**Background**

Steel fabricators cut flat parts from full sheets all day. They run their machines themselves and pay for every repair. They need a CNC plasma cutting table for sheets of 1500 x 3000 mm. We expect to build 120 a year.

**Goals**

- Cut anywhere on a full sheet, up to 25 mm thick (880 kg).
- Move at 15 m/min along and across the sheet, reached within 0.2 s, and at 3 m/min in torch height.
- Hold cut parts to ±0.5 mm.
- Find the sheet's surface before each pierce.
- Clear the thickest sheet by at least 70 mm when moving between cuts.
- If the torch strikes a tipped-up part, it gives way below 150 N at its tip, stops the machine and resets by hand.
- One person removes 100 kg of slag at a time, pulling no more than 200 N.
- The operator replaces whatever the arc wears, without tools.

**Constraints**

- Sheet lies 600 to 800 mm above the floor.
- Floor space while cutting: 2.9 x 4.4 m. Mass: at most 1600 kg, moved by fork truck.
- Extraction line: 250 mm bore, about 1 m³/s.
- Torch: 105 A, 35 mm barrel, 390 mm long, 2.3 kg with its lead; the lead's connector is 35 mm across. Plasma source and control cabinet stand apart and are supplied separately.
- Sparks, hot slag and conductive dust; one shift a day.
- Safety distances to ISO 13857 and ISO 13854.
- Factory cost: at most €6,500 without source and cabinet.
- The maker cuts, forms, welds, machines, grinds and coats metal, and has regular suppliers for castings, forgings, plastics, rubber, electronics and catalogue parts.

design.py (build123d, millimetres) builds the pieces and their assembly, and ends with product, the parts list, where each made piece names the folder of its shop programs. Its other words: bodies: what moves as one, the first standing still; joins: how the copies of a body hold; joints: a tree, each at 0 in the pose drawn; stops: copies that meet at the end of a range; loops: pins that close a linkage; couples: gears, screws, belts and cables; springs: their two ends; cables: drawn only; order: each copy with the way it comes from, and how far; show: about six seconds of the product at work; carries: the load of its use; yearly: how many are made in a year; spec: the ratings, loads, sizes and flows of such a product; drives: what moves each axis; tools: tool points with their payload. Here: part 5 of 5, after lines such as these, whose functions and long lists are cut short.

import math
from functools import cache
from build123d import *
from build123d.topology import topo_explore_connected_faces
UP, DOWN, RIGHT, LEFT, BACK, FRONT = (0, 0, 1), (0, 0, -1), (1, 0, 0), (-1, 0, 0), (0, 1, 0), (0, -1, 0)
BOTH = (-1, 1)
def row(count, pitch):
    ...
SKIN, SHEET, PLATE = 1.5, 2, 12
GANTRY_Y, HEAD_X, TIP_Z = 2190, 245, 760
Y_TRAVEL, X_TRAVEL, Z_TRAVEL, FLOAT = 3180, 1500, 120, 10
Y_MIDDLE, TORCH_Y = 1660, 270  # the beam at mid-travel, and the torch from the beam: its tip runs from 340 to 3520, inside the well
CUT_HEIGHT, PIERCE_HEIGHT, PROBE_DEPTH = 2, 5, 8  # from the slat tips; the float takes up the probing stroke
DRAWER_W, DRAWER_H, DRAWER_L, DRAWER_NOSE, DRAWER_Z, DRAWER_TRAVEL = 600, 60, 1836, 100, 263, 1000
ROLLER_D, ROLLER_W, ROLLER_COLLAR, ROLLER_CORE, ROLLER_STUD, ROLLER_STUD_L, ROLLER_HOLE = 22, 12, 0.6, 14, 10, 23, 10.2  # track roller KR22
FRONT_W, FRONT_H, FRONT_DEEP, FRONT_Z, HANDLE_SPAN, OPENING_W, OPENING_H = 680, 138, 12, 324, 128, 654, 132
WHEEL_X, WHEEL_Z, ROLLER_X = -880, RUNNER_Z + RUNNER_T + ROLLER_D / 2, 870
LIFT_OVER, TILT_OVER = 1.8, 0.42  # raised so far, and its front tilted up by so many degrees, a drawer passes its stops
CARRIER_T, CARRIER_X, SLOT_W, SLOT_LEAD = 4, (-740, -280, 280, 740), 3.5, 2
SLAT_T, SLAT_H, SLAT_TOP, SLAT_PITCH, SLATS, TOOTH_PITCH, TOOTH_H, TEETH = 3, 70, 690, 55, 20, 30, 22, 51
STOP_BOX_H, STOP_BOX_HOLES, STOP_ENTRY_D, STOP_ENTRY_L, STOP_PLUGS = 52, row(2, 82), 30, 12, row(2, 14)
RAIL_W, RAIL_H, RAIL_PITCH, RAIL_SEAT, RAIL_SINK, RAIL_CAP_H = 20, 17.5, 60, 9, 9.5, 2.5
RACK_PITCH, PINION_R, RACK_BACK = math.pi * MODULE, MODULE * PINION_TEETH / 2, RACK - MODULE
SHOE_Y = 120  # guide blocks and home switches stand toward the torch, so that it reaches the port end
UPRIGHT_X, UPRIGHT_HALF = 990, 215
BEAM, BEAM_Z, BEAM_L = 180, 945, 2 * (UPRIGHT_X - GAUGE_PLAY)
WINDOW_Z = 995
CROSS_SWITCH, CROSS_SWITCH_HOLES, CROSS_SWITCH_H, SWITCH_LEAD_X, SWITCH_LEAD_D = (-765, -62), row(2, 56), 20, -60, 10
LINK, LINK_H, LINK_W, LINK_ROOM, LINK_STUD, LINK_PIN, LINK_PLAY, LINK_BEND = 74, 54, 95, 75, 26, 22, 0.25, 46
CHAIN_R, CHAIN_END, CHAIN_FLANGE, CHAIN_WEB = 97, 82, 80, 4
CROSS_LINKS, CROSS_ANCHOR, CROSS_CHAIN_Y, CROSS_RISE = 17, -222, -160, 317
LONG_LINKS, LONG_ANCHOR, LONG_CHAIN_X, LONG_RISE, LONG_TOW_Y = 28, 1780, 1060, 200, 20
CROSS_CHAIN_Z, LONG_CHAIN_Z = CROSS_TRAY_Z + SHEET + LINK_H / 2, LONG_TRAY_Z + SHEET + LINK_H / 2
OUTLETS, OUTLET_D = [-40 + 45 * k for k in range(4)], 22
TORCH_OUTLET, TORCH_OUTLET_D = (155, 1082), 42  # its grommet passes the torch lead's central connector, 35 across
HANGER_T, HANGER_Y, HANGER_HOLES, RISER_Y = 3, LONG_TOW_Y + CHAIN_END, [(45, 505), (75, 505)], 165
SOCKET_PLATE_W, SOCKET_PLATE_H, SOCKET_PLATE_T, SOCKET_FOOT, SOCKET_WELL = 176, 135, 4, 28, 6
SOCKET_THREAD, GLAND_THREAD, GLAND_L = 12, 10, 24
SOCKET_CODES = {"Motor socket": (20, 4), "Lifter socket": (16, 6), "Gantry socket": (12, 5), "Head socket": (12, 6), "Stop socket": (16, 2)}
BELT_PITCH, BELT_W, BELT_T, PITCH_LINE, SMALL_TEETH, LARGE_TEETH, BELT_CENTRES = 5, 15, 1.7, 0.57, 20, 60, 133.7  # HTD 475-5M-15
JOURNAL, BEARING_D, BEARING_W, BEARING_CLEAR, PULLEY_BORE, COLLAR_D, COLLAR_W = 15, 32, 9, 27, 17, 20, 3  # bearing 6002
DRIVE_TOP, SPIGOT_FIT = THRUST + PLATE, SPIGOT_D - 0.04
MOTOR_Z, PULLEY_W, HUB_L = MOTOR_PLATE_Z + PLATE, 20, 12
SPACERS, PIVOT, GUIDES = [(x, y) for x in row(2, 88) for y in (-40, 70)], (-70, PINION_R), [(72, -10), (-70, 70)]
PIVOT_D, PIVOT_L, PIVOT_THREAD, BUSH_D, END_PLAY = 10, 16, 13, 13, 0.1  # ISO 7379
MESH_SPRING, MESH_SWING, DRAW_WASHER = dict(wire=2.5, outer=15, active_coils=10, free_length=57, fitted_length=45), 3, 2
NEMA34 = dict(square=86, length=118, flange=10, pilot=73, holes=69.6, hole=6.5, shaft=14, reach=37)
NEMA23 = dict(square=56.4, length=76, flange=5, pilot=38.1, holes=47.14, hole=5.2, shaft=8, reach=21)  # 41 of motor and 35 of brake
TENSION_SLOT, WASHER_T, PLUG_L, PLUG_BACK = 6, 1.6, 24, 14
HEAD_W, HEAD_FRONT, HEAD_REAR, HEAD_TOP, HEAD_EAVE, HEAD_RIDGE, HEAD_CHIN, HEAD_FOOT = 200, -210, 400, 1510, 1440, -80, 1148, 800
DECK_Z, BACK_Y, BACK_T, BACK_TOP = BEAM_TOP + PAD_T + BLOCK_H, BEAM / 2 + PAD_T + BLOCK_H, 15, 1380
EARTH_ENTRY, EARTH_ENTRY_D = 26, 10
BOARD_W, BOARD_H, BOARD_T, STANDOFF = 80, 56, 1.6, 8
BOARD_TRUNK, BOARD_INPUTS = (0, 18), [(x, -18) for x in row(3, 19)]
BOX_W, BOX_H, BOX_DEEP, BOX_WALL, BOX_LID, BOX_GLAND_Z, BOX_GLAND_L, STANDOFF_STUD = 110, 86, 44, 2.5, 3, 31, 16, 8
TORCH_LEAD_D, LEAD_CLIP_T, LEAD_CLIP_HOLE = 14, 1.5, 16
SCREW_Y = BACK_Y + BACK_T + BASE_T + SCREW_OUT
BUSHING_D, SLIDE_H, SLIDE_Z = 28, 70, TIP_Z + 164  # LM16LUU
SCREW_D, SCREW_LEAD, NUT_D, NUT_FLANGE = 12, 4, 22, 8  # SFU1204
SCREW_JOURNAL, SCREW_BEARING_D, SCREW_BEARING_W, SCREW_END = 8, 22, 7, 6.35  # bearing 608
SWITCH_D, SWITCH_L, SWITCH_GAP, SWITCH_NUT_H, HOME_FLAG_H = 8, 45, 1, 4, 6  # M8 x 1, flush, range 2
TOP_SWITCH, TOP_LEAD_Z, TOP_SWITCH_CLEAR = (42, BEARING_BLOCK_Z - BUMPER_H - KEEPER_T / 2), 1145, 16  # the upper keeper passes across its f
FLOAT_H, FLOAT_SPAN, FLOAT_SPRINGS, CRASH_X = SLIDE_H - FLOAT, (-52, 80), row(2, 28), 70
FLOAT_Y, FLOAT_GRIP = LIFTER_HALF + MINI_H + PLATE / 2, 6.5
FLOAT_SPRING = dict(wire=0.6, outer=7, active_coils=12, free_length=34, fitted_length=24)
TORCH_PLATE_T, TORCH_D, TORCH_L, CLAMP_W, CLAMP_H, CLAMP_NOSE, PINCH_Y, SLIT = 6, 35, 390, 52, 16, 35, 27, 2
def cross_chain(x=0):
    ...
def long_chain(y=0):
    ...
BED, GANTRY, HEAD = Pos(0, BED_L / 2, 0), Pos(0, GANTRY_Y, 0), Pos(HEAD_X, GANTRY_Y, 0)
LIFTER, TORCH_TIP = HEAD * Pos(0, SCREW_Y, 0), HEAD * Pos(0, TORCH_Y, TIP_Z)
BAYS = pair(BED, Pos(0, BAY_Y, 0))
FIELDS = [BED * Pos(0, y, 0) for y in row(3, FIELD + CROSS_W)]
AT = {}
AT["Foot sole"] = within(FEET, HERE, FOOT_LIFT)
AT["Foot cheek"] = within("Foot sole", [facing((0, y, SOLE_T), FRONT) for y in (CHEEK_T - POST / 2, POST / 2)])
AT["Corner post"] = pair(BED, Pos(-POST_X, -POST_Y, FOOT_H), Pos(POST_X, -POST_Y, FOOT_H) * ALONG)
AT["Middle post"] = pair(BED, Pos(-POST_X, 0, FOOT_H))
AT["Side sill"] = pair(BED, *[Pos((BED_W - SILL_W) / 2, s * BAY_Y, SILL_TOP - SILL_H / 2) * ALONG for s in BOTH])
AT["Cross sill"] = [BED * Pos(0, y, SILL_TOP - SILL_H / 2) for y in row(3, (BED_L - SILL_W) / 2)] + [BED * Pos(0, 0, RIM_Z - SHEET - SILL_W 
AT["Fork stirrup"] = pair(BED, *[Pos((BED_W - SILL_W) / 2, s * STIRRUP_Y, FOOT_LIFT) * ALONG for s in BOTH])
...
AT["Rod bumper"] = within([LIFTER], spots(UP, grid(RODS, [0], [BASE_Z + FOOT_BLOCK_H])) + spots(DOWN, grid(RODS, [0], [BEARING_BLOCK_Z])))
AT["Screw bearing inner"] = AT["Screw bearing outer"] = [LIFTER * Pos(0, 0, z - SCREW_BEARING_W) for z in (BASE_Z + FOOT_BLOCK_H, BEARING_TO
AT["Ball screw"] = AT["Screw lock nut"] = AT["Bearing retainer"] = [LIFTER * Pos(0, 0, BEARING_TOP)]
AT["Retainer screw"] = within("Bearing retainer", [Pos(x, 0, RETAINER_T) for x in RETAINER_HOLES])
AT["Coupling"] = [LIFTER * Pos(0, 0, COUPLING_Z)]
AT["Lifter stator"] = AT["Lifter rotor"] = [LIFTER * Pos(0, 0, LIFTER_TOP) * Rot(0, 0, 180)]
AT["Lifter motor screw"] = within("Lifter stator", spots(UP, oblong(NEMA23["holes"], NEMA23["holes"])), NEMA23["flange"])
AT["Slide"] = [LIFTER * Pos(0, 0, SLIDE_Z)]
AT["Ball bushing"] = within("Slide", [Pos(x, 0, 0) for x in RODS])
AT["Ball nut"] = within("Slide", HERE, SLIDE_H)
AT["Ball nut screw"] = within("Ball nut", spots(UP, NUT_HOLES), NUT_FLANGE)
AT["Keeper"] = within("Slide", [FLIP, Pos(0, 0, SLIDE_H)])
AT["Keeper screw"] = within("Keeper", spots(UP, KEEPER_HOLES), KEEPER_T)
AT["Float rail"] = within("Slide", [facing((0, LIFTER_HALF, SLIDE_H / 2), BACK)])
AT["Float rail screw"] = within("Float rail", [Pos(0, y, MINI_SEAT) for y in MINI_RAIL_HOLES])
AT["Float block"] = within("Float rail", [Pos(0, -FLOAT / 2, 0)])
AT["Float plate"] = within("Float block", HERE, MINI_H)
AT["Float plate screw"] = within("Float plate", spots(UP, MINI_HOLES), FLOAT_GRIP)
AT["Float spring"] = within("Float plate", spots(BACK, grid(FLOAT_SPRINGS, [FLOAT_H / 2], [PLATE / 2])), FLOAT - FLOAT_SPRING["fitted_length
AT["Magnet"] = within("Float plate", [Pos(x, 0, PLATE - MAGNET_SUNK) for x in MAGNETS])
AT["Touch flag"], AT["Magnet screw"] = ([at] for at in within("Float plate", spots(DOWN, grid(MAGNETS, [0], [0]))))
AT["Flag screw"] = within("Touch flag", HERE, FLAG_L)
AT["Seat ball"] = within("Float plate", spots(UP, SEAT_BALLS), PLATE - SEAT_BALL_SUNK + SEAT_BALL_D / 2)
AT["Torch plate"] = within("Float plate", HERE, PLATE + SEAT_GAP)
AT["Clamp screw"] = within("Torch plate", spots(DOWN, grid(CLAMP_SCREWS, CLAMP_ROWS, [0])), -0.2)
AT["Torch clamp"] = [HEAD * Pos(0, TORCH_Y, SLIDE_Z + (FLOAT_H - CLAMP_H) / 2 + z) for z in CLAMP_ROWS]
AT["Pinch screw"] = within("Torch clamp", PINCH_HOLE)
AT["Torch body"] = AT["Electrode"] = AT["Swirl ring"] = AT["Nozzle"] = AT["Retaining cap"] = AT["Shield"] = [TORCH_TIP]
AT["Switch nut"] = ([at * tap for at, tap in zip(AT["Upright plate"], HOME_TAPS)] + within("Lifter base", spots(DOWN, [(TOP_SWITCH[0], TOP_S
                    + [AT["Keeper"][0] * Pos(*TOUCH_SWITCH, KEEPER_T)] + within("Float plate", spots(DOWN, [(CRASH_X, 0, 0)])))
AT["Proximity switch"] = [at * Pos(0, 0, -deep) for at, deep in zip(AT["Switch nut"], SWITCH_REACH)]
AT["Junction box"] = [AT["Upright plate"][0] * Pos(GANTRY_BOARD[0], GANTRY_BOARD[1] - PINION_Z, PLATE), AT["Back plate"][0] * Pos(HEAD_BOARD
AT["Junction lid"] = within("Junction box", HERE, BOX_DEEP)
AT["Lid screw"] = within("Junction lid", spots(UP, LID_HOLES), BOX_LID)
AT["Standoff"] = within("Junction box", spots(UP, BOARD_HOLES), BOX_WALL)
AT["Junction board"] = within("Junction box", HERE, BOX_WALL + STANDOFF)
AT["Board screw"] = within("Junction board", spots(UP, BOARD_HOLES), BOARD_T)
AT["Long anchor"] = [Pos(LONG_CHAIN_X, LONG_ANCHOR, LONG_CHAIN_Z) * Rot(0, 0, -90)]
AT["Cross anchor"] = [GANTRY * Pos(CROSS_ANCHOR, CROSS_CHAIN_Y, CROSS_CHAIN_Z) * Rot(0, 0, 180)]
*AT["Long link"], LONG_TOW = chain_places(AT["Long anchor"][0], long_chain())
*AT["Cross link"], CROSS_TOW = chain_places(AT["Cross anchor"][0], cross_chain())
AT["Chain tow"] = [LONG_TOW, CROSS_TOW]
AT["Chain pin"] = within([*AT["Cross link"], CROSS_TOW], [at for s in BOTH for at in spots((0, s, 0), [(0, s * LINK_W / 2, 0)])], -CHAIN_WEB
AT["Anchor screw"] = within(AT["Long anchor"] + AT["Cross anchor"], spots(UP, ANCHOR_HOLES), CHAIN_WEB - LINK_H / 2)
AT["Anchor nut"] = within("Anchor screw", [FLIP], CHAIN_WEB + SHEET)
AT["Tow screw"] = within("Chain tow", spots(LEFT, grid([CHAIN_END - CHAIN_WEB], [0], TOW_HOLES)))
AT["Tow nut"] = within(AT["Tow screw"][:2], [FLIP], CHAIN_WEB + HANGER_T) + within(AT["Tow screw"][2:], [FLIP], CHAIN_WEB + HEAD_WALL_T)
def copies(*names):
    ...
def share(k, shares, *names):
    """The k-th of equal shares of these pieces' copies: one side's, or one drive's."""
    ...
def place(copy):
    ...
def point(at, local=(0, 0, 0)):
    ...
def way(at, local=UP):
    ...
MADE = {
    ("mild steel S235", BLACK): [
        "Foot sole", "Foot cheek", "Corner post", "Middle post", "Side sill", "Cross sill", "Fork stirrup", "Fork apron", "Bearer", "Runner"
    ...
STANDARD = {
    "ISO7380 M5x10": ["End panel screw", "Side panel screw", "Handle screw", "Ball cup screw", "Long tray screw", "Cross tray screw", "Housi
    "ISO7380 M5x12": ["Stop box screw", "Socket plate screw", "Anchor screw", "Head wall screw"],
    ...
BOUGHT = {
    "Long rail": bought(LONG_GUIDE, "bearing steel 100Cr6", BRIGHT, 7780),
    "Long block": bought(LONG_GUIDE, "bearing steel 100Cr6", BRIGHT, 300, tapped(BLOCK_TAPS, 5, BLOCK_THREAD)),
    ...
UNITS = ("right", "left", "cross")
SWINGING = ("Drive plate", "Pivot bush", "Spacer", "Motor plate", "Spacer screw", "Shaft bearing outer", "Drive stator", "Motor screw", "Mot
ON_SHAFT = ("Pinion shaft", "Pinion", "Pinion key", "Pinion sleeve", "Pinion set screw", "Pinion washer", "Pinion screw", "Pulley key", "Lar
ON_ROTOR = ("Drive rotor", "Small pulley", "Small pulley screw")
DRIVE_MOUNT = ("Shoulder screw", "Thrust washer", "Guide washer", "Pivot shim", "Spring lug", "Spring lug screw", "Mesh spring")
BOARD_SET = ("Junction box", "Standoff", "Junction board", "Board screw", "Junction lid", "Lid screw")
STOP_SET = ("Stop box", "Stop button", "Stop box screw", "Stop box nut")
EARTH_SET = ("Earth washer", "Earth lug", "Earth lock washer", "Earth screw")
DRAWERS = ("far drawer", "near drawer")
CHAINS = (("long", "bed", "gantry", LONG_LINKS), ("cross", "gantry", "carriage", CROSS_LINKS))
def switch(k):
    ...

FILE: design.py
def earth(number):
    return [f"{name}-{number}" for name in EARTH_SET]


def chain_pins(k):
    return share(k, CROSS_LINKS + 1, "Chain pin")


BODIES = {
    "bed": copies("Side beam"),
    "gantry": [
        *copies("Gantry beam", "Long block", "Shoe screw", "Upright plate", "Upright shoe", "Upright rib", "Upright gusset", "Beam seat", "Housing lug", "Pinion guard", "Beam pad", "Beam washer", "Beam bolt",
                "Dowel", "Rail pad", "Cross rail", "Cross rack", "Cross rail screw", "Cross rail cap", "Stop post", "Stop post screw", "Cross switch", "Cross switch screw", "Cross tray arm", "Cross tray",
                "Cross tray screw", "Grommet", "Torch grommet", "Switch grommet", "Chain hanger", "Hanger screw", "Drive housing", "Left housing", "Housing cap", "Housing back", "Edge trim", "Motor bulge",
                "Housing screw", "Cross anchor", *STOP_SET),
        *share(0, 3, *DRIVE_MOUNT), *share(1, 3, *DRIVE_MOUNT), *switch(0), *switch(1), *earth(2), *earth(3),
        *share(0, 2, *BOARD_SET, "Chain tow", "Tow screw", "Tow nut"), *share(1, 2, "Anchor screw", "Anchor nut"), *chain_pins(0)],
    "carriage": [
        *copies("Deck", "Cross block", "Cross block screw", "Deck flag", "Back plate", "Deck screw", "Head wall", "Earth grommet", "Hood side", "Hood", "Head wall screw", "Hood screw",
                "Lifter base", "Lifter screw", "Foot block", "Bearing block", "Motor mount", "Lifter block screw", "Guide rod", "Rod bumper", "Screw bearing outer", "Bearing retainer", "Retainer screw",
                "Lifter stator", "Lifter motor screw", "Striker", "Cross buffer", "Spatter plate", "Spatter screw", "Lead clip", "Lead clip screw"),
        *share(2, 3, *DRIVE_MOUNT), *switch(2), *earth(1), *share(1, 2, *BOARD_SET, "Chain tow", "Tow screw", "Tow nut")],
    "lifter screw": copies("Ball screw", "Screw bearing inner", "Screw lock nut", "Coupling", "Lifter rotor"),
    "slide": [*copies("Slide", "Ball bushing", "Ball nut", "Ball nut screw", "Keeper", "Keeper screw", "Float rail", "Float rail screw"), *switch(3)],
    "torch": [*copies("Float plate", "Float block", "Float plate screw", "Float spring", "Magnet", "Magnet screw", "Seat ball", "Torch plate", "Clamp screw", "Torch clamp", "Pinch screw", "Torch body", "Electrode",
                      "Swirl ring", "Nozzle", "Retaining cap", "Shield", "Touch flag", "Flag screw"), *switch(4)],
    **{f"{unit} {part}": share(k, 3, *names) for k, unit in enumerate(UNITS) for part, names in (("drive", SWINGING), ("pinion", ON_SHAFT), ("rotor", ON_ROTOR))},
    **{drawer: share(k, 2, "Drawer", "Drawer rib", "Drawer track", "Drawer stop", "Drawer front", "Handle", "Handle screw") + share(2 * k, 4, "Roller stud", "Roller nut") for k, drawer in enumerate(DRAWERS)},
    **{f"roller {k}": [copy] for k, copy in enumerate(copies("Roller"), 1)},
    **{f"long link {k}": [f"Long link-{k}"] for k in range(1, LONG_LINKS + 1)},
    **{f"cross link {k}": [f"Cross link-{k}", *chain_pins(k)] for k in range(1, CROSS_LINKS + 1)},
}


def joint(name, kind, on, at, axis, moves=None, **more):
    return {"name": name, "type": kind, "on": on, "moves": moves or name, "at": at, "axis": list(axis), **more}


def bends(headings):
    return [b - a for a, b in zip([0, *headings], headings)]


CUT, LOWEST = SLAT_TOP + CUT_HEIGHT - TIP_Z, SLAT_TOP - PROBE_DEPTH - TIP_Z
POSED = {"long": bends(long_chain()), "cross": bends(cross_chain())}
JOINTS = [
    joint("y", "slide", "bed", point(AT["Long block"][0], (0, 0, RAIL_H / 2)), BACK, "gantry", range=[Y_MIDDLE + s * Y_TRAVEL / 2 - GANTRY_Y for s in BOTH]),
    joint("x", "slide", "gantry", point(AT["Cross block"][0], (0, 0, RAIL_H / 2)), RIGHT, "carriage", range=[s * X_TRAVEL / 2 - HEAD_X for s in BOTH]),
    joint("z", "slide", "carriage", point(AT["Slide"][0], (0, 0, SLIDE_H / 2)), UP, "slide", range=[LOWEST, LOWEST + Z_TRAVEL]),
    joint("float", "slide", "slide", point(AT["Float block"][0], (0, 0, 5)), UP, "torch", range=[0, FLOAT]),
    joint("lifter screw", "hinge", "carriage", point(AT["Ball screw"][0], (0, 0, -SCREW_BEARING_W)), UP),
]
STOPS = [{"joint": "float", "at": 0, "between": ["Float plate-1", "Keeper-1"]}, {"joint": "float", "at": FLOAT, "between": ["Float plate-1", "Keeper-2"]}]

COUPLES = [{"follows": "lifter screw", "drive": "z", "ratio": -360 / SCREW_LEAD, "between": ["Ball screw-1", "Ball nut-1"], "unit": True}]
SPRINGS = [{"copy": copy, "from": ["torch", point(place(copy))], "to": ["slide", point(place(copy), (0, 0, FLOAT_SPRING["fitted_length"]))]} for copy in copies("Float spring")]
LOOPS = []  # each chain is anchored at one end and pinned to its towed end at the other
for (chain, root, tows, links), tow_at in zip(CHAINS, AT["Chain tow"]):
    for k, (at, bent) in enumerate(zip(AT[f"{chain.title()} link"], POSED[chain])):
        JOINTS += [joint(f"{chain} link {k + 1}", "hinge", f"{chain} link {k}" if k else root, point(at), way(at, FRONT), range=[round(-min(k, 1) - bent, 2), round(LINK_BEND - bent, 2)], limp=True)]
    LOOPS += [{"between": [f"{chain} link {links}", tows], "at": point(tow_at), "axis": way(tow_at, FRONT)}]
# A drawer rolls out to its stop screws, and leaves the bed only if it is lifted over them
for k, (drawer, at) in enumerate(zip(DRAWERS, AT["Drawer"])):
    JOINTS += [joint(drawer, "slide", "bed", point(at, (0, 0, WHEEL_Z - DRAWER_Z)), way(at, RIGHT), range=[0, DRAWER_TRAVEL])]
    JOINTS += [joint(f"roller {n + 1}", "hinge", host, point(AT["Roller"][n], (0, 0, ROLLER_W / 2)), way(AT["Roller"][n])) for n, host in enumerate((drawer, drawer, "bed", "bed"), 4 * k)]
    STOPS += [{"joint": drawer, "at": 0, "between": [f"Drawer front-{k + 1}", f"Side panel-{2 * k + 2}"]},
              {"joint": drawer, "at": DRAWER_TRAVEL, "between": [f"Drawer stop-{2 * k + 1}", f"Roller-{4 * k + 3}"]}]
# A rack drive is sprung into mesh, and rides out of it in a jam; with its draw screw slackened it swings clear, and the axis can be pushed by hand
for k, (unit, at, host, axis, sense, meshing) in enumerate(zip(UNITS, DRIVES, ("gantry", "gantry", "carriage"), "yyx", (1, -1, -1), ("Long rack-1", "Long rack-2", "Cross rack-1")), 1):
    JOINTS += [
        joint(f"{unit} drive", "hinge", host, point(at, (*PIVOT, PIVOT_L / 2)), way(at), range=[-MESH_SWING, 0]),
        joint(f"{unit} pinion", "hinge", f"{unit} drive", point(at, (0, 0, DRIVE_TOP - BEARING_W / 2)), way(at)),
        joint(f"{unit} rotor", "hinge", f"{unit} drive", point(at, (0, BELT_CENTRES, MOTOR_Z + 5)), way(at))]
    STOPS += [{"joint": f"{unit} drive", "at": 0, "between": [f"Pinion-{k}", meshing]}, {"joint": f"{unit} drive", "at": -MESH_SWING, "between": [f"Drive plate-{k}", f"Shoulder screw-{3 * k - 1}"]}]
    COUPLES += [
        {"follows": f"{unit} pinion", "drive": axis, "ratio": sense * math.degrees(1 / PINION_R), "between": [f"Pinion-{k}", meshing]},
        {"follows": f"{unit} rotor", "drive": f"{unit} pinion", "ratio": LARGE_TEETH / SMALL_TEETH, "between": [f"Small pulley-{k}", f"Large pulley-{k}"], "belt": f"Belt-{k}"}]
    SPRINGS += [{"copy": f"Mesh spring-{k}", "from": [host, point(place(f"Mesh spring-{k}"))], "to": [f"{unit} drive", point(place(f"Draw washer-{k}"))]}]


# ---- Joins. Screws in tapped holes on gantry, drives and head go in with medium threadlocker; the earth screws are locked by their serrated washers.
# The welds are MIG fillets, and TIG seams on the covers; their beads are not drawn
def joined(how, name, other, *numbers):
    """Joins each copy of name to the copies of other that its entry in numbers gives; without numbers, they are shared out evenly."""
    mine = copies(name)
    numbers = numbers or [[k * len(AT[other]) // len(mine) + 1] for k in range(len(mine))]
    return [[copy, f"{other}-{n}", how] for copy, some in zip(mine, numbers) for n in some]


def welded(name, other, *numbers):
    return joined("weld", name, other, *numbers)


JOINS = [
    *welded("Foot cheek", "Foot sole"), *welded("Corner post", "Foot cheek", (11, 12), (1, 2), (5, 6), (7, 8)), *welded("Middle post", "Foot cheek", (9, 10), (3, 4)),
    *welded("Side sill", "Corner post", [2], [3], [4], [1]), *welded("Side sill", "Middle post", [2], [2], [1], [1]),
    *welded("Cross sill", "Corner post", (1, 2), (), (3, 4)), *welded("Cross sill", "Middle post", (), (1, 2), (), (1, 2)),
    *welded("Fork stirrup", "Side sill"), *welded("Fork apron", "Cross sill", [1], [3]),
    *welded("Bearer", "Side sill", (2, 3), (2, 3), (1, 4), (1, 4)), *welded("Runner", "Bearer"), *welded("Runner", "Runner end"), *welded("Bearer", "Drawer floor"),
    *welded("End floor", "Cross sill", [1], [3]), *welded("End floor", "Side sill", (1, 4), (2, 3)), *welded("Middle floor", "Side sill", (1, 2, 3, 4)),
    *welded("Spark baffle", "End floor"), *welded("Duct plate", "Cross sill"), *welded("Duct plate", "End beam"), *welded("Duct", "Duct plate"),
    *welded("Hopper side", "Side beam", [1], [2], [2], [1]), *welded("Hopper end", "Hopper rib", (1, 2), (3, 4)), *welded("Hopper ridge", "Hopper rib", (5, 6), (7, 8)),
    *welded("Drawer rib", "Drawer"), *welded("Drawer track", "Drawer"), *welded("Work tab", "Middle post", [2]),
    *welded("Side beam", "Corner post", (2, 3), (1, 4)), *welded("Side beam", "Middle post", [2], [1]), *welded("End beam", "Corner post", (1, 2), (3, 4)), *welded("End beam", "Side beam", (1, 2), (1, 2)),
    *welded("Cross member", "Side beam", (1, 2), (1, 2)), *welded("Cross member", "Carrier comb", (2, 3), (4, 5)), *welded("End beam", "Carrier comb", [1], [6]),
    *welded("Rail ledge", "Side beam"), *welded("Earth tab", "Middle post", [2]), *welded("Long tray arm", "Corner post", [2]), *welded("Long tray arm", "Side sill", (), [1], [1], [2]),
    *welded("Upright shoe", "Upright plate"), *welded("Upright rib", "Upright plate"), *welded("Upright rib", "Upright shoe"), *welded("Upright rib", "Beam seat"),
    *welded("Upright gusset", "Upright plate"), *welded("Upright gusset", "Beam seat"), *welded("Beam seat", "Upright plate"), *welded("Housing lug", "Upright plate"), *welded("Pinion guard", "Upright plate"),
    *welded("Beam pad", "Gantry beam"), *welded("Rail pad", "Gantry beam"), *welded("Cross tray arm", "Gantry beam"),
    *[[copy, housing, "weld"] for k, housing in enumerate(copies("Drive housing", "Left housing")) for copy in share(k, 2, "Housing cap", "Housing back", "Motor bulge")], *welded("Hood side", "Hood"),
    *joined("rests", "Hopper end", "Hopper side", (1, 2), (3, 4)), *joined("rests", "Hopper ridge", "Hopper side", (1, 2), (3, 4)),
    *welded("Wear key", "Wear strip"), *joined("rests", "Wear strip", "Carrier comb", (2, 3), (4, 5)), *joined("rests", "Slat carrier", "Carrier comb", *[(2 * k + 1, 2 * k + 2) for k in range(len(FIELDS)) for _ in CARRIER_X]),
    *joined("rests", "Slat", "Slat carrier", *[range(k // SLATS * 4 + 1, k // SLATS * 4 + 5) for k in range(3 * SLATS)]),
    *joined("rests", "Levelling bolt", "Levelling pad"),
    *joined("press", "Duct coupling", "Duct"), *joined("press", "Dowel", "Beam seat"), *joined("press", "Pivot bush", "Drive plate"), *joined("press", "Shaft bearing inner", "Pinion shaft"),
    *joined("press", "Drive plate", "Shaft bearing outer", [1], [3], [5]), *joined("press", "Long rail cap", "Long rail"), *joined("press", "Cross rail cap", "Cross rail"),
    *joined("press", "Screw bearing inner", "Ball screw"), *joined("press", "Bearing block", "Screw bearing outer", (2, 3)),
    *joined("press", "Cross anchor", "Chain pin", (1, 2)), *joined("press", "Cross link", "Chain pin", *[(2 * k + 3, 2 * k + 4) for k in range(CROSS_LINKS)]),  # they snap in on barbs
    *joined("press", "Guide rod", "Rod bumper", (1, 3), (2, 4)), *joined("snap", "Grommet", "Gantry beam"), *joined("snap", "Switch grommet", "Gantry beam"), *joined("snap", "Earth grommet", "Head wall"),
    *joined("clamp", "Coupling", "Ball screw"), *joined("clamp", "Coupling", "Lifter rotor"), *joined("clamp", "Torch clamp", "Torch body"),
    *joined("clamp", "Edge trim", "Drive housing", [1]), *joined("clamp", "Edge trim", "Left housing", (), [1]), *joined("snap", "Torch grommet", "Gantry beam"),
    *joined("glue", "Port panel", "End seal", (1, 2)), *joined("glue", "End panel", "End seal", (3, 4)), *joined("glue", "Side seal", "Side panel"),
    *joined("glue", "Seat ball", "Float plate"), *joined("magnet", "Magnet", "Torch plate"),
]

# ---- Cables. The cabinet and the plasma source stand apart; their leads plug into the socket plate.
# Rail                     Source                                Load, and the cable that reaches it
# 60 V, 5.6 A a phase      three stepper drivers, cabinet        right, left and cross motor: the three motor sockets; 4 x 1.5 mm2, screened
# 36 V, 3 A a phase        lifter driver, under height control   lifter motor: lifter socket; 6 x 0.5 mm2, screened, two of them for the brake
# 24 V, 0.4 A              drive contactor, cabinet              lifter brake: the lifter socket's other two pins; it closes when the contactor drops
# 24 V, 0.5 A              control supply, cabinet               gantry board: gantry socket; right home, left home and cross home switch on inputs 1 to 3
#                                                                head board: head socket; lifter top, touch and crash switch on inputs 4 to 6; 5 x 0.34 mm2 each, screened
# 24 V stop loop, 0.3 A    drive contactor's coil, cabinet       right and left stop button in series: stop socket; opening it drops both motor rails and the torch start relay
# 105 A arc, air at 6 bar  plasma source                         torch: torch socket and torch lead; back through sheet, bare slats, carriers, combs and frame to the work stud; 35 mm2
# Earth                    cabinet's earth bar                   tab on the bed, on to the right upright, on to the deck of the head; 6 mm2, on bare lands
# The steppers run open loop, with no encoders; only the lifter's has a brake.
LEADS = {  # across, lane in the chains
    "torch": (TORCH_LEAD_D, 29.5), "earth": (5, 19.5), "cross motor": (8, 12.5), "lifter motor": (7, 4.5), "left motor": (8, -3.5), "right motor": (8, -12),
    "stop": (6, -19.5), "head board": (6, -26), "gantry board": (6, -33)}
TO_HEAD = {**{lead: (x, CROSS_CHAIN_Z) for lead, x in zip(("head board", "lifter motor", "cross motor", "earth"), OUTLETS)}, "torch": TORCH_OUTLET}  # where each leaves the beam


def via(body, at, local, heading):
    return [body, point(at, local), way(at, heading)]


def from_socket(at):
    return [via("bed", at, (0, 0, z), DOWN) for z in (-SOCKET_WELL, -SOCKET_PLATE_T - GLAND_L)]


def through_chain(k, lane):
    chain, root, tows, _ = CHAINS[k]
    return [via(root, AT[f"{chain.title()} anchor"][0], (-CHAIN_END, lane, 0), RIGHT),
            *[via(f"{chain} link {n}", at, (LINK / 2, lane, 0), RIGHT) for n, at in enumerate(AT[f"{chain.title()} link"], 1)],
            via(tows, AT["Chain tow"][k], (CHAIN_END + 5, lane, 0), RIGHT)]


def to_housing(lead):
    lane = LEADS[lead][1]
    return through_chain(0, lane) + [via("gantry", GANTRY, (LONG_CHAIN_X + lane, RISER_Y, z), UP) for z in (500, 620)]


def to_beam(lead):
    lane = LEADS[lead][1]
    return to_housing(lead) + [via("gantry", GANTRY, (LONG_CHAIN_X + 15 + lane / 2, 1.6 * lane, 910), UP), via("gantry", GANTRY, (UPRIGHT_X, 1.6 * lane, WINDOW_Z), LEFT)]


def to_head(lead, start=None):
    lane, (x, z) = LEADS[lead][1], TO_HEAD[lead]
    return (start or to_beam(lead)) + [
        via("gantry", GANTRY, (x + 60, lane, z), LEFT), via("gantry", GANTRY, (x, 12 - BEAM / 2, z), FRONT), via("gantry", GANTRY, (x, -BEAM / 2 - 5, z), FRONT),
        via("gantry", GANTRY, (x - 65 - lane, CROSS_CHAIN_Y - lane, CROSS_CHAIN_Z), LEFT), *through_chain(1, lane)]


def over_back_plate(lead, z=1410):
    lane = LEADS[lead][1]
    return to_head(lead) + [via("carriage", HEAD, (lane - 30, y, z), BACK) for y in (HEAD_RIDGE, BACK_Y + BACK_T)]


def into_motor(body, at, frame):
    return [via(body, at, (frame["square"] / 2 + PLUG_L, 0, frame["length"] - PLUG_BACK), LEFT)]


def into_board(k, plug):
    """Through the box's gland, and down to the plug."""
    body, (x, y) = ("gantry", "carriage")[k], plug
    s = math.copysign(1, y)
    return [*[via(body, AT["Junction box"][k], (x, s * (BOX_H / 2 + out), BOX_GLAND_Z), (0, -s, 0)) for out in (BOX_GLAND_L, -BOX_WALL)], via(body, AT["Junction board"][k], (x, y, BOARD_T), DOWN)]


def at_stop_box(k, plug, heading):
    return [via("gantry", AT["Stop box"][k], (0, STOP_PLUGS[plug], z), heading) for z in (-STOP_ENTRY_L, 0)[::heading[2]]]


def from_switch(body, k):
    return [via(body, AT["Proximity switch"][k], (0, 0, SWITCH_L), UP)]


def at_lug(body, k, heading):
    return [via(body, AT["Earth lug"][k], (-14, 0, 3.6), heading)]


def cable(d, *runs, finish="black rubber"):
    return {"d": d, "finish": finish, "through": [stop for run in runs for stop in run]}


def on_gantry(*stops):
    return [via("gantry", GANTRY, *stop) for stop in stops]


def on_head(*stops):
    return [via("carriage", HEAD, *stop) for stop in stops]


def service_loop(up_at, down_at):
    """A lead from the slide rises past the head's junction box and comes down to its glands, with slack for the whole lift."""
    return on_head(((up_at, 255, 1130), UP), ((up_at, 262, 1330), UP), ((down_at, 228, 1330), DOWN), ((down_at, 224, 1250), DOWN), ((down_at, 199, 1226), FRONT))


INSIDE = UPRIGHT_X + 65  # a lane between the upright and its housing
BOX_X = UPRIGHT_X + PLATE + BOX_GLAND_Z
CABLES = [
    cable(8, from_socket(AT["Motor socket"][0]), to_housing("right motor")[:-1], on_gantry(((1110, 130, 560), (0.3, -1, 0.1)), ((1160, 50, 570), (0.3, -1, 0.1))), into_motor("right drive", AT["Drive stator"][0], NEMA34)),
    cable(8, from_socket(AT["Motor socket"][1]), to_beam("left motor"),
          on_gantry(((-UPRIGHT_X, -13, WINDOW_Z), LEFT), ((-INSIDE, -13, 910), DOWN), ((-1100, -150, 640), DOWN), ((-1160, -50, 570), (-0.3, 1, 0))), into_motor("left drive", AT["Drive stator"][1], NEMA34)),
    cable(7, from_socket(AT["Lifter socket"][0]), over_back_plate("lifter motor"), on_head(((-60, 240, 1340), DOWN), ((-85, SCREW_Y, 1225), DOWN)), into_motor("carriage", AT["Lifter stator"][0], NEMA23)),
    cable(8, from_socket(AT["Motor socket"][2]), to_head("cross motor"), on_head(((-20, HEAD_RIDGE, 1415), BACK), ((-10, 0, 1380), DOWN)), into_motor("cross drive", AT["Drive stator"][2], NEMA34)),
    cable(6, from_socket(AT["Gantry socket"][0]), to_housing("gantry board"), on_gantry(((BOX_X + 15, 30, 880), UP), ((BOX_X, -10, 930), FRONT)), into_board(0, BOARD_TRUNK), finish="grey plastic"),
    cable(6, from_socket(AT["Head socket"][0]), over_back_plate("head board")[:-1], on_head(((-20, 40, 1450), (0.5, 1, 0)), ((30, 135, 1420), (0, 1, -0.5))), into_board(1, BOARD_TRUNK), finish="grey plastic"),
    cable(TORCH_LEAD_D, from_socket(AT["Torch socket"][0]), over_back_plate("torch")[:-1], [via("carriage", AT["Lead clip"][0], (0, y, LEAD_CLIP_T + TORCH_LEAD_D / 2), BACK) for y in row(2, 20)],
          on_head(((10, 290, 1455), BACK), ((50, 365, 1370), DOWN)), [via("torch", TORCH_TIP, (0, 0, TORCH_L), DOWN)]),
    cable(5, at_lug("bed", 3, LEFT), [via("bed", AT["Earth tab"][0], (100, 190, -10), RIGHT)], to_housing("earth"), on_gantry(((1030, 130, 755), (-0.4, -0.6, 1))), at_lug("gantry", 1, RIGHT)),
    cable(5, to_head("earth", at_lug("gantry", 2, LEFT) + on_gantry(((1035, 38, 940), UP), ((UPRIGHT_X, 29, WINDOW_Z), LEFT)))[:-1],
          on_head(((-185, CROSS_CHAIN_Y - 10, 1345), DOWN), ((-175, CROSS_CHAIN_Y, 1240), (0.2, 0, -1)), ((-HEAD_W / 2, CROSS_CHAIN_Y, DECK_Z + EARTH_ENTRY), RIGHT)),
          at_lug("carriage", 0, RIGHT)),
    cable(6, from_socket(AT["Stop socket"][0]), to_housing("stop"), on_gantry(((1070, 125, 730), UP)), at_stop_box(0, 0, UP)),
    cable(6, at_stop_box(0, 1, DOWN), on_gantry(((1100, 115, 785), FRONT), ((1105, 20, 880), UP), ((UPRIGHT_X, -31, WINDOW_Z + 15), LEFT), ((-UPRIGHT_X, 20, WINDOW_Z + 15), LEFT),
                                                ((-1080, 30, 880), DOWN), ((-1075, 115, 785), BACK)), at_stop_box(1, 0, UP)),

    cable(4, from_switch("gantry", 0), on_gantry(((INSIDE, SHOE_Y, 650), UP), ((BOX_X - 8, 20, 745), FRONT)), into_board(0, BOARD_INPUTS[2])),
    cable(4, from_switch("gantry", 1), on_gantry(((-INSIDE, SHOE_Y, 650), UP), ((-BOX_X, 0, 910), UP), ((-UPRIGHT_X, -28, WINDOW_Z - 15), RIGHT), ((UPRIGHT_X, -28, WINDOW_Z - 15), RIGHT),
                                                ((INSIDE + 15, -70, 880), DOWN), ((INSIDE + 12, -122, 820), DOWN), ((BOX_X, -130, 765), DOWN), ((BOX_X, -88, 728), BACK)), into_board(0, BOARD_INPUTS[1])),
    cable(4, [via("gantry", AT["Cross switch"][0], *stop) for stop in (((-38, 0, 16), LEFT), ((SWITCH_LEAD_X, 0, 2), DOWN), ((SWITCH_LEAD_X, 0, -20), DOWN))],
          on_gantry(((CROSS_SWITCH[0] + 40, -55, WINDOW_Z), RIGHT), ((UPRIGHT_X, -55, WINDOW_Z), RIGHT), ((INSIDE + 8, -80, 880), DOWN), ((INSIDE + 5, -115, 820), DOWN), ((BOX_X, -120, 768), DOWN), ((BOX_X, -92, 742), BACK)),
          into_board(0, BOARD_INPUTS[0])),
    cable(3, from_switch("carriage", 2), on_head(*[((-TOP_SWITCH[0], BACK_Y - 26, z), UP) for z in (TOP_SWITCH[1] + 16, TOP_LEAD_Z - 22)], *[((-TOP_SWITCH[0], y, TOP_LEAD_Z), BACK) for y in (BACK_Y, BACK_Y + BACK_T)],
                                                 ((-TOP_SWITCH[0], 160, 1165), UP), ((-15, 168, 1226), RIGHT)), into_board(1, BOARD_INPUTS[2])),
    cable(3, from_switch("slide", 3), [via("slide", AT["Slide"][0], *stop) for stop in (((48, 36, -38), RIGHT), ((75, FLOAT_Y + 10, 0), UP))], service_loop(78, 49), into_board(1, BOARD_INPUTS[0])),
    cable(3, from_switch("torch", 4), [via("torch", HEAD, (-CRASH_X - 10, 168, SLIDE_Z + 55), UP)], service_loop(-88, 30), into_board(1, BOARD_INPUTS[1])),
]


# ---- Order of assembly
def put(names, come=UP, travel=100):
    return [{"put": list(names), "from": list(come), "travel": travel}]


def each(names, come=UP, travel=100):
    return [step for name in names for step in put([name], come, travel)]


def drive_in(names, travel=40, local=UP):
    """Each comes along its own axis; those that come the same way share a step."""
    ways = {}
    for name in names:
        ways.setdefault(tuple(way(place(name), local)), []).append(name)
    return [step for come, some in ways.items() for step in put(some, come, travel)]


def moved_in(name, *moves):
    """One that comes by several straight moves, given in its own frame from its place outward."""
    return [{"put": [name], "path": [way(place(name), move) for move in moves]}]


def reached_in(name, *moves):
    """A screw that is brought in by these moves, given from its place outward, and then driven along its axis."""
    return {"put": [name], "path": [way(place(name), (0, 0, 40)), *map(list, moves)]}


def through_top(names, axis):
    """The panels' screws come down through the open bed, and go out under its rim along x (0) or y (1)."""
    return [reached_in(name, [math.copysign(200 * (k == axis), point(BED)[axis] - point(place(name))[axis]) for k in range(3)], (0, 0, 500)) for name in names]


def slid_in(shims, axis):
    """Shims come from outside the bed, along x (0) or y (1)."""
    return [step for name in shims for step in put([name], [math.copysign(k == axis, point(place(name))[axis] - point(BED)[axis]) for k in range(3)])]


def group(name, steps, come, travel=100):
    return [{"group": name, "steps": steps}, *put([f"@{name}"], come, travel)]


def rack_drive(k):
    def of(*names):
        return share(k, 3, *names)

    unit, out, inward = UNITS[k], way(DRIVES[k]), way(DRIVES[k], DOWN)
    bearings = [share(2 * k + n, 6, "Shaft bearing inner", "Shaft bearing outer") for n in (0, 1)]
    motor = [*put(of("Drive stator", "Drive rotor")), *put(of("Small pulley"), inward), *drive_in(of("Small pulley screw"))]
    lid = [*put(of("Motor plate")), *group(f"{unit} motor", motor, out), *drive_in(of("Motor screw"), 150), *drive_in(of("Motor washer")), *drive_in(of("Motor nut")),
           {"put": of("Belt"), "in_place": "wound"}]  # the endless belt is hung on the small pulley, and slips over the large one as the plate goes on
    steps = [
        *put(of("Drive plate")), *put(of("Pivot bush"), out), *put(bearings[0], out), *put(of("Pinion shaft"), out), *put(of("Pinion sleeve"), inward), *drive_in(of("Pulley key", "Pinion key"), 120),
        *put(of("Large pulley"), out), *drive_in(of("Large pulley screw"), 120), *put(of("Pinion"), inward), *put(of("Pinion washer"), inward), *drive_in(of("Pinion screw", "Pinion set screw")),
        *put(bearings[1], out), *put(of("Spacer"), out), *group(f"{unit} motor plate", lid, out), *drive_in(of("Spacer screw"), 200)]
    return [
        *put(of("Thrust washer", "Spring lug"), out), *drive_in(of("Spring lug screw")), *group(f"{unit} drive", steps, out, 150), *drive_in(of("Guide washer"), 200), *drive_in(of("Pivot shim"), 200),
        *drive_in(of("Shoulder screw"), 200), *[step for name in of("Mesh spring", "Draw washer", "Draw screw") for step in moved_in(name, (0, 0, 85))]]


def upright(k):
    def of(*names):
        return share(k, 2, *names)

    out, inward = way(AT["Upright plate"][k]), way(AT["Upright plate"][k], DOWN)
    steps = [*put(of("Upright plate")), *put(of("Upright shoe", "Beam seat", "Pinion guard"), inward), *put(of("Upright rib", "Upright gusset"), inward, 200), *put(of("Housing lug"), out), *put(of("Dowel"), UP, 250)]
    if k == 0:
        steps += [*put(copies("Chain hanger"), DOWN), *drive_in(copies("Hanger screw"))]
    return [*group(f"{UNITS[k]} upright", steps, out, 300), *[reached_in(name, (0, 0, 60)) for name in of("Shoe screw")]]


def fit_switch(k):
    return [step for name in switch(k) for step in drive_in([name], 50)]


def fit_board(k):
    return [step for name in BOARD_SET for step in drive_in(share(k, 2, name))]


def fit_housing(k):
    def of(*names):
        return share(k, 2, *names)

    steps = [*put([copies("Drive housing", "Left housing")[k]]), *put(of("Housing cap")), *drive_in(of("Motor bulge"), 100, DOWN), *put(of("Housing back"), way(HOUSINGS[k])), *drive_in(of("Edge trim"), 150),
             *drive_in(of("Stop box", "Stop button")), *drive_in(of("Stop box screw"), 100), *drive_in(of("Stop box nut"))]
    return group(f"{UNITS[k]} housing", steps, way(AT["Upright plate"][k]), 300)


def fit_panels(panels, seal):
    return [step for k, name in enumerate(panels) for step in group(name.lower(), [*put([name]), *drive_in(share(k, len(panels), seal))], way(place(name), DOWN), 250)]


def fit_rollers(k):
    return [*drive_in(share(k, 4, "Roller stud", "Roller")), *drive_in(share(k, 4, "Roller nut"))]


def fit_slope(k, name):
    """The ridge plates come down beside a cross member, and are slid under it."""
    aside = way(BAYS[k % 2], (0, -60, 0))
    return [{"group": name.lower(), "steps": [*put([name]), *drive_in(share(k, 4, "Hopper rib"), 40, DOWN)]}, {"put": [f"@{name.lower()}"], "path": [[0, 0, 100], aside, [0, 0, 400]]}]


def fit_drawer(k):
    def of(*names):
        return share(k, 2, *names)

    steps = [*put(of("Drawer")), *put(of("Drawer rib", "Drawer track")), *fit_rollers(2 * k), *drive_in(of("Drawer front"), 40, DOWN), *drive_in(of("Handle", "Drawer stop")), *drive_in(of("Handle screw"))]
    moves = ((DRAWER_TRAVEL - 10, 0, 0), (0, 0, LIFT_OVER), (DRAWER_L - DRAWER_TRAVEL + 100, 0, 0))
    tilt = {"at": point(AT["Drawer"][k], (WHEEL_X, 0, FRONT_H)), "axis": way(AT["Drawer"][k], FRONT), "angle": TILT_OVER}
    return [{"group": DRAWERS[k], "steps": steps}, {"put": [f"@{DRAWERS[k]}"], "turn": tilt, "path": [way(AT["Drawer"][k], move) for move in moves]}]


def fit_chain(k):
    name = CHAINS[k][0].title()
    return [
        *put(copies(f"{name} anchor")), *drive_in(share(k, 2, "Anchor screw")), *drive_in(share(k, 2, "Anchor nut")),
        *[{"put": [link], "in_place": "opened"} for link in copies(f"{name} link") + share(k, 2, "Chain tow")], *drive_in(share(k, 2, "Tow screw"), 20), *drive_in(share(k, 2, "Tow nut"), 20)]


BEAM_STEPS = [
    *put(copies("Gantry beam")), *put(copies("Beam pad"), DOWN), *drive_in(copies("Rail pad")), *put(copies("Cross tray arm"), FRONT),
    *drive_in(copies("Cross rail", "Cross rack")), *drive_in(copies("Cross rail screw")), *drive_in(copies("Cross rail cap")), *put(copies("Cross block"), RIGHT, 900)]
SLIDE_STEPS = [
    *put(copies("Slide")), *put(copies("Ball bushing")), *put(copies("Ball screw", "Ball nut"), UP, 200), *drive_in(copies("Ball nut screw"), 150),
    *put(copies("Float rail"), BACK), *drive_in(copies("Float rail screw")), *put(copies("Float block")),
    *group("float plate", [*put(copies("Float plate")), *put(copies("Magnet", "Seat ball"), BACK), *drive_in(copies("Touch flag")), *drive_in(copies("Magnet screw", "Flag screw"))], BACK),
    *drive_in(copies("Float plate screw")), *put(copies("Float spring")), *drive_in(copies("Keeper"), 150), *drive_in(copies("Keeper screw")), *fit_switch(3), *fit_switch(4)]
LIFTER_STEPS = [
    *SLIDE_STEPS, *put(copies("Guide rod"), UP, 200), *drive_in(copies("Rod bumper"), 100, DOWN),
    *put(share(0, 3, "Screw bearing inner", "Screw bearing outer"), DOWN), *put(copies("Foot block"), DOWN),
    *group("bearing block", [*put(copies("Bearing block")), *put(share(1, 3, "Screw bearing inner", "Screw bearing outer")), *put(share(2, 3, "Screw bearing inner", "Screw bearing outer")),
                             *put(copies("Bearing retainer")), *drive_in(copies("Retainer screw"))], UP),
    *put(copies("Screw lock nut")), *put(copies("Motor mount")),
    *group("lifter base", [*put(copies("Lifter base")), *put(switch(2)[:1], FRONT), *put(switch(2)[1:], BACK)], FRONT), *drive_in(copies("Lifter block screw")),
    *group("lifter motor", [*put(copies("Lifter stator", "Lifter rotor")), *put(copies("Coupling"), DOWN)], UP), *drive_in(copies("Lifter motor screw"), 100)]
HOLDER_STEPS = [
    *put(copies("Torch plate")), *put(copies("Torch clamp"), BACK), *drive_in(copies("Clamp screw")), *put(copies("Torch body"), UP, 200), *drive_in(copies("Pinch screw"), 60),
    *each(copies("Electrode", "Swirl ring", "Nozzle", "Retaining cap", "Shield"), DOWN)]
ORDER = [
    # The bed is welded up, its rail seats are ground and drilled, and it is painted
    *put(copies("Foot sole")), *put(copies("Foot cheek")), *put(copies("Corner post", "Middle post")), *put(copies("Side sill") + copies("Cross sill")[:3], UP, 450),
    *drive_in(copies("Fork stirrup"), 100, FRONT), *drive_in(copies("Fork apron"), 100, DOWN),
    *put(copies("Bearer"), UP, 350), *put(copies("End floor", "Drawer floor", "Middle floor"), UP, 350), *put(copies("Runner", "Spark baffle", "Duct plate"), UP, 350), *put(copies("Runner end"), UP, 350),
    *put(copies("Duct"), FRONT, 300), *put(["Cross sill-4"]), *put(copies("Side beam")), *put(copies("End beam"), UP, 200), *put(copies("Hopper side"), UP, 400),
    *put(copies("Cross member"), UP, 200), *put(copies("Carrier comb"), UP, 200), *drive_in(copies("Rail ledge"), 100, FRONT), *put(copies("Long tray arm", "Earth tab", "Work tab"), RIGHT),
    # It is levelled and dressed
    *[step for name in copies("Levelling pad", "Levelling nut") for step in moved_in(name, (200, 0, 0))],
    *[step for name in copies("Levelling bolt") for step in moved_in(name, (0, 0, 38), (200, 0, 0))],
    *drive_in(copies("Work stud")), *each(copies("Work washer", "Work nut")), *fit_rollers(1), *fit_rollers(3),
    *fit_panels(copies("Port panel", "End panel"), "End seal"), *slid_in(copies("Panel shim")[:4], 1), *through_top(copies("End panel screw"), 1), *put(copies("Duct coupling"), FRONT, 200),
    *fit_panels(copies("Side panel"), "Side seal"), *slid_in(copies("Panel shim")[4:], 0), *through_top(copies("Side panel screw"), 0),

    *[step for k, name in enumerate(copies("Hopper end", "Hopper ridge")) for step in fit_slope(k, name)], *put(copies("Slat carrier"), UP, 200),
    *[step for k, name in enumerate(copies("Wear strip")) for step in group(name.lower(), [*put([name]), *drive_in(share(k, 2, "Wear key"), 40, DOWN)], UP, 200)],
    *put(copies("Slat")), *put(copies("Ball cup", "Transfer ball")), *drive_in(copies("Ball cup screw")),
    # The right rail is set to a straightedge, and the left one to it by a dial gauge
    *put(copies("Long rack"), DOWN, 30), *drive_in(copies("Rack screw")), *put(copies("Long rail")), *drive_in(copies("Long rail screw")), *drive_in(copies("Long rail cap")), *put(copies("Long block"), BACK, 1750),
    *put(copies("End stop")), *drive_in(copies("End stop screw", "Long buffer", "Home flag"), 30),
    *put(copies("Long tray"), RIGHT, 250), *put(copies("Socket plate")), *drive_in(copies("Long tray screw", "Socket plate screw")), *drive_in(copies(*SOCKET_CODES, "Torch socket")),
    *[reached_in(name, (0, 0, 150)) for name in copies("Cable gland", "Torch gland")],
    # The gantry; it is run from end to end and squared before the beam's bolts are drawn tight
    *upright(0), *upright(1), *group("beam", BEAM_STEPS, UP, 250), *[reached_in(name, (-point(place(name))[0], 0, 0), (0, -200, 0)) for name in copies("Beam washer", "Beam bolt")],
    *put(copies("Stop post")), *drive_in(copies("Stop post screw"), 60), *put(copies("Cross switch")), *drive_in(copies("Cross switch screw")),
    *put(copies("Cross tray")), *drive_in(copies("Cross tray screw"), 100), *drive_in(copies("Grommet", "Torch grommet", "Switch grommet")),
    *rack_drive(0), *rack_drive(1), *fit_switch(0), *fit_switch(1), *fit_board(0),
    # The head
    *group("deck", [*put(copies("Deck")), *drive_in(copies("Deck flag"))], UP), *put(copies("Back plate"), BACK), *drive_in(copies("Cross block screw", "Deck screw")), *rack_drive(2),
    *group("lifter", LIFTER_STEPS, BACK), *drive_in(copies("Lifter screw"), 100), *group("torch holder", HOLDER_STEPS, BACK), *fit_board(1),
    *put(copies("Spatter plate"), DOWN, 60), *put(copies("Lead clip")), *drive_in(copies("Spatter screw", "Lead clip screw", "Striker")), *drive_in(copies("Cross buffer")),
    *[step for name in EARTH_SET for step in drive_in(copies(name))], *put(copies("Head wall"), LEFT), *drive_in(copies("Head wall screw", "Earth grommet")),
    # Covers, chains and drawers
    *fit_housing(0), *fit_housing(1), *drive_in(copies("Housing screw")), *fit_chain(0), *fit_chain(1), *drive_in(copies("Chain pin"), 8),
    *group("hood", [*put(copies("Hood")), *put(copies("Hood side"), RIGHT)], RIGHT, 250), *drive_in(copies("Hood screw")), *fit_drawer(0), *fit_drawer(1),
]


def frame(x, y, z, seconds):
    move = {"x": round(x, 3), "y": round(y, 3), "z": round(z, 3)}
    for chain, headings in (("long", long_chain(y)), ("cross", cross_chain(x))):
        move.update({f"{chain} link {k}": round(bent - posed, 4) for k, (bent, posed) in enumerate(zip(bends(headings)[:-1], POSED[chain]), 1)})
    return {"move": move, "seconds": seconds, "steady": True}


PIERCE, DISC_R, RUN_FRAMES, CUT_FRAMES = (-480, -480, SLAT_TOP + PIERCE_HEIGHT - TIP_Z), 120, 24, 36
RUN = [[v * k / RUN_FRAMES for v in PIERCE] for k in range(RUN_FRAMES + 1)]
DISC = [(PIERCE[0] - DISC_R * math.sin(a), PIERCE[1] - DISC_R * (1 - math.cos(a)), CUT) for a in (2 * math.pi * (k + 1) / CUT_FRAMES for k in range(CUT_FRAMES))]
SHOW = [*[frame(*p, 0.085) for p in RUN[1:]], frame(*PIERCE, 0.3), frame(*PIERCE[:2], CUT, 0.1), *[frame(*p, 0.085) for p in DISC + RUN[-2::-1]]]

# A motor gives 4.4 N m at cutting speed and 7 from rest; through 3:1 and a pinion of 30 at 90% that is 790 and 1260 N
RACK_RATING = {"rated": 790, "peak": 1260, "speed": 250}

product = {
    "name": "CNC plasma cutting table 1500 x 3000",
    "yearly": 120,
    "pieces": {
        **{name: {"folder": name.lower().replace(" ", "_"), "material": material, "finish": finish} for (material, finish), names in MADE.items() for name in names},
        **{name: {"bought": standard} for standard, names in STANDARD.items() for name in names},
        **BOUGHT,
    },
    "bodies": BODIES,
    "joins": JOINS,
    "joints": JOINTS,
    "stops": STOPS,
    "loops": LOOPS,
    "couples": COUPLES,
    "springs": SPRINGS,
    "drives": [
        {"joint": "y", "by": ["Drive stator-1", "Drive rotor-1"], **RACK_RATING},
        {"joint": "y", "by": ["Drive stator-2", "Drive rotor-2"], **RACK_RATING},
        {"joint": "x", "by": ["Drive stator-3", "Drive rotor-3"], **RACK_RATING},
        {"joint": "z", "by": ["Lifter stator-1", "Lifter rotor-1"], "rated": 280, "peak": 560, "speed": 50},  # 0.2 N m at 750 rpm on a lead of 4
    ],
    "tools": [{"on": "Shield-1", "at": point(TORCH_TIP), "payload_kg": 2.3}],  # a machine torch with its lead
    "cables": CABLES,
    "order": ORDER,
    "show": SHOW,
    "carries": [{"on": copies("Slat"), "newtons": 8630}],  # a full sheet 25 thick
    "spec": {"grams": 1370000},
}
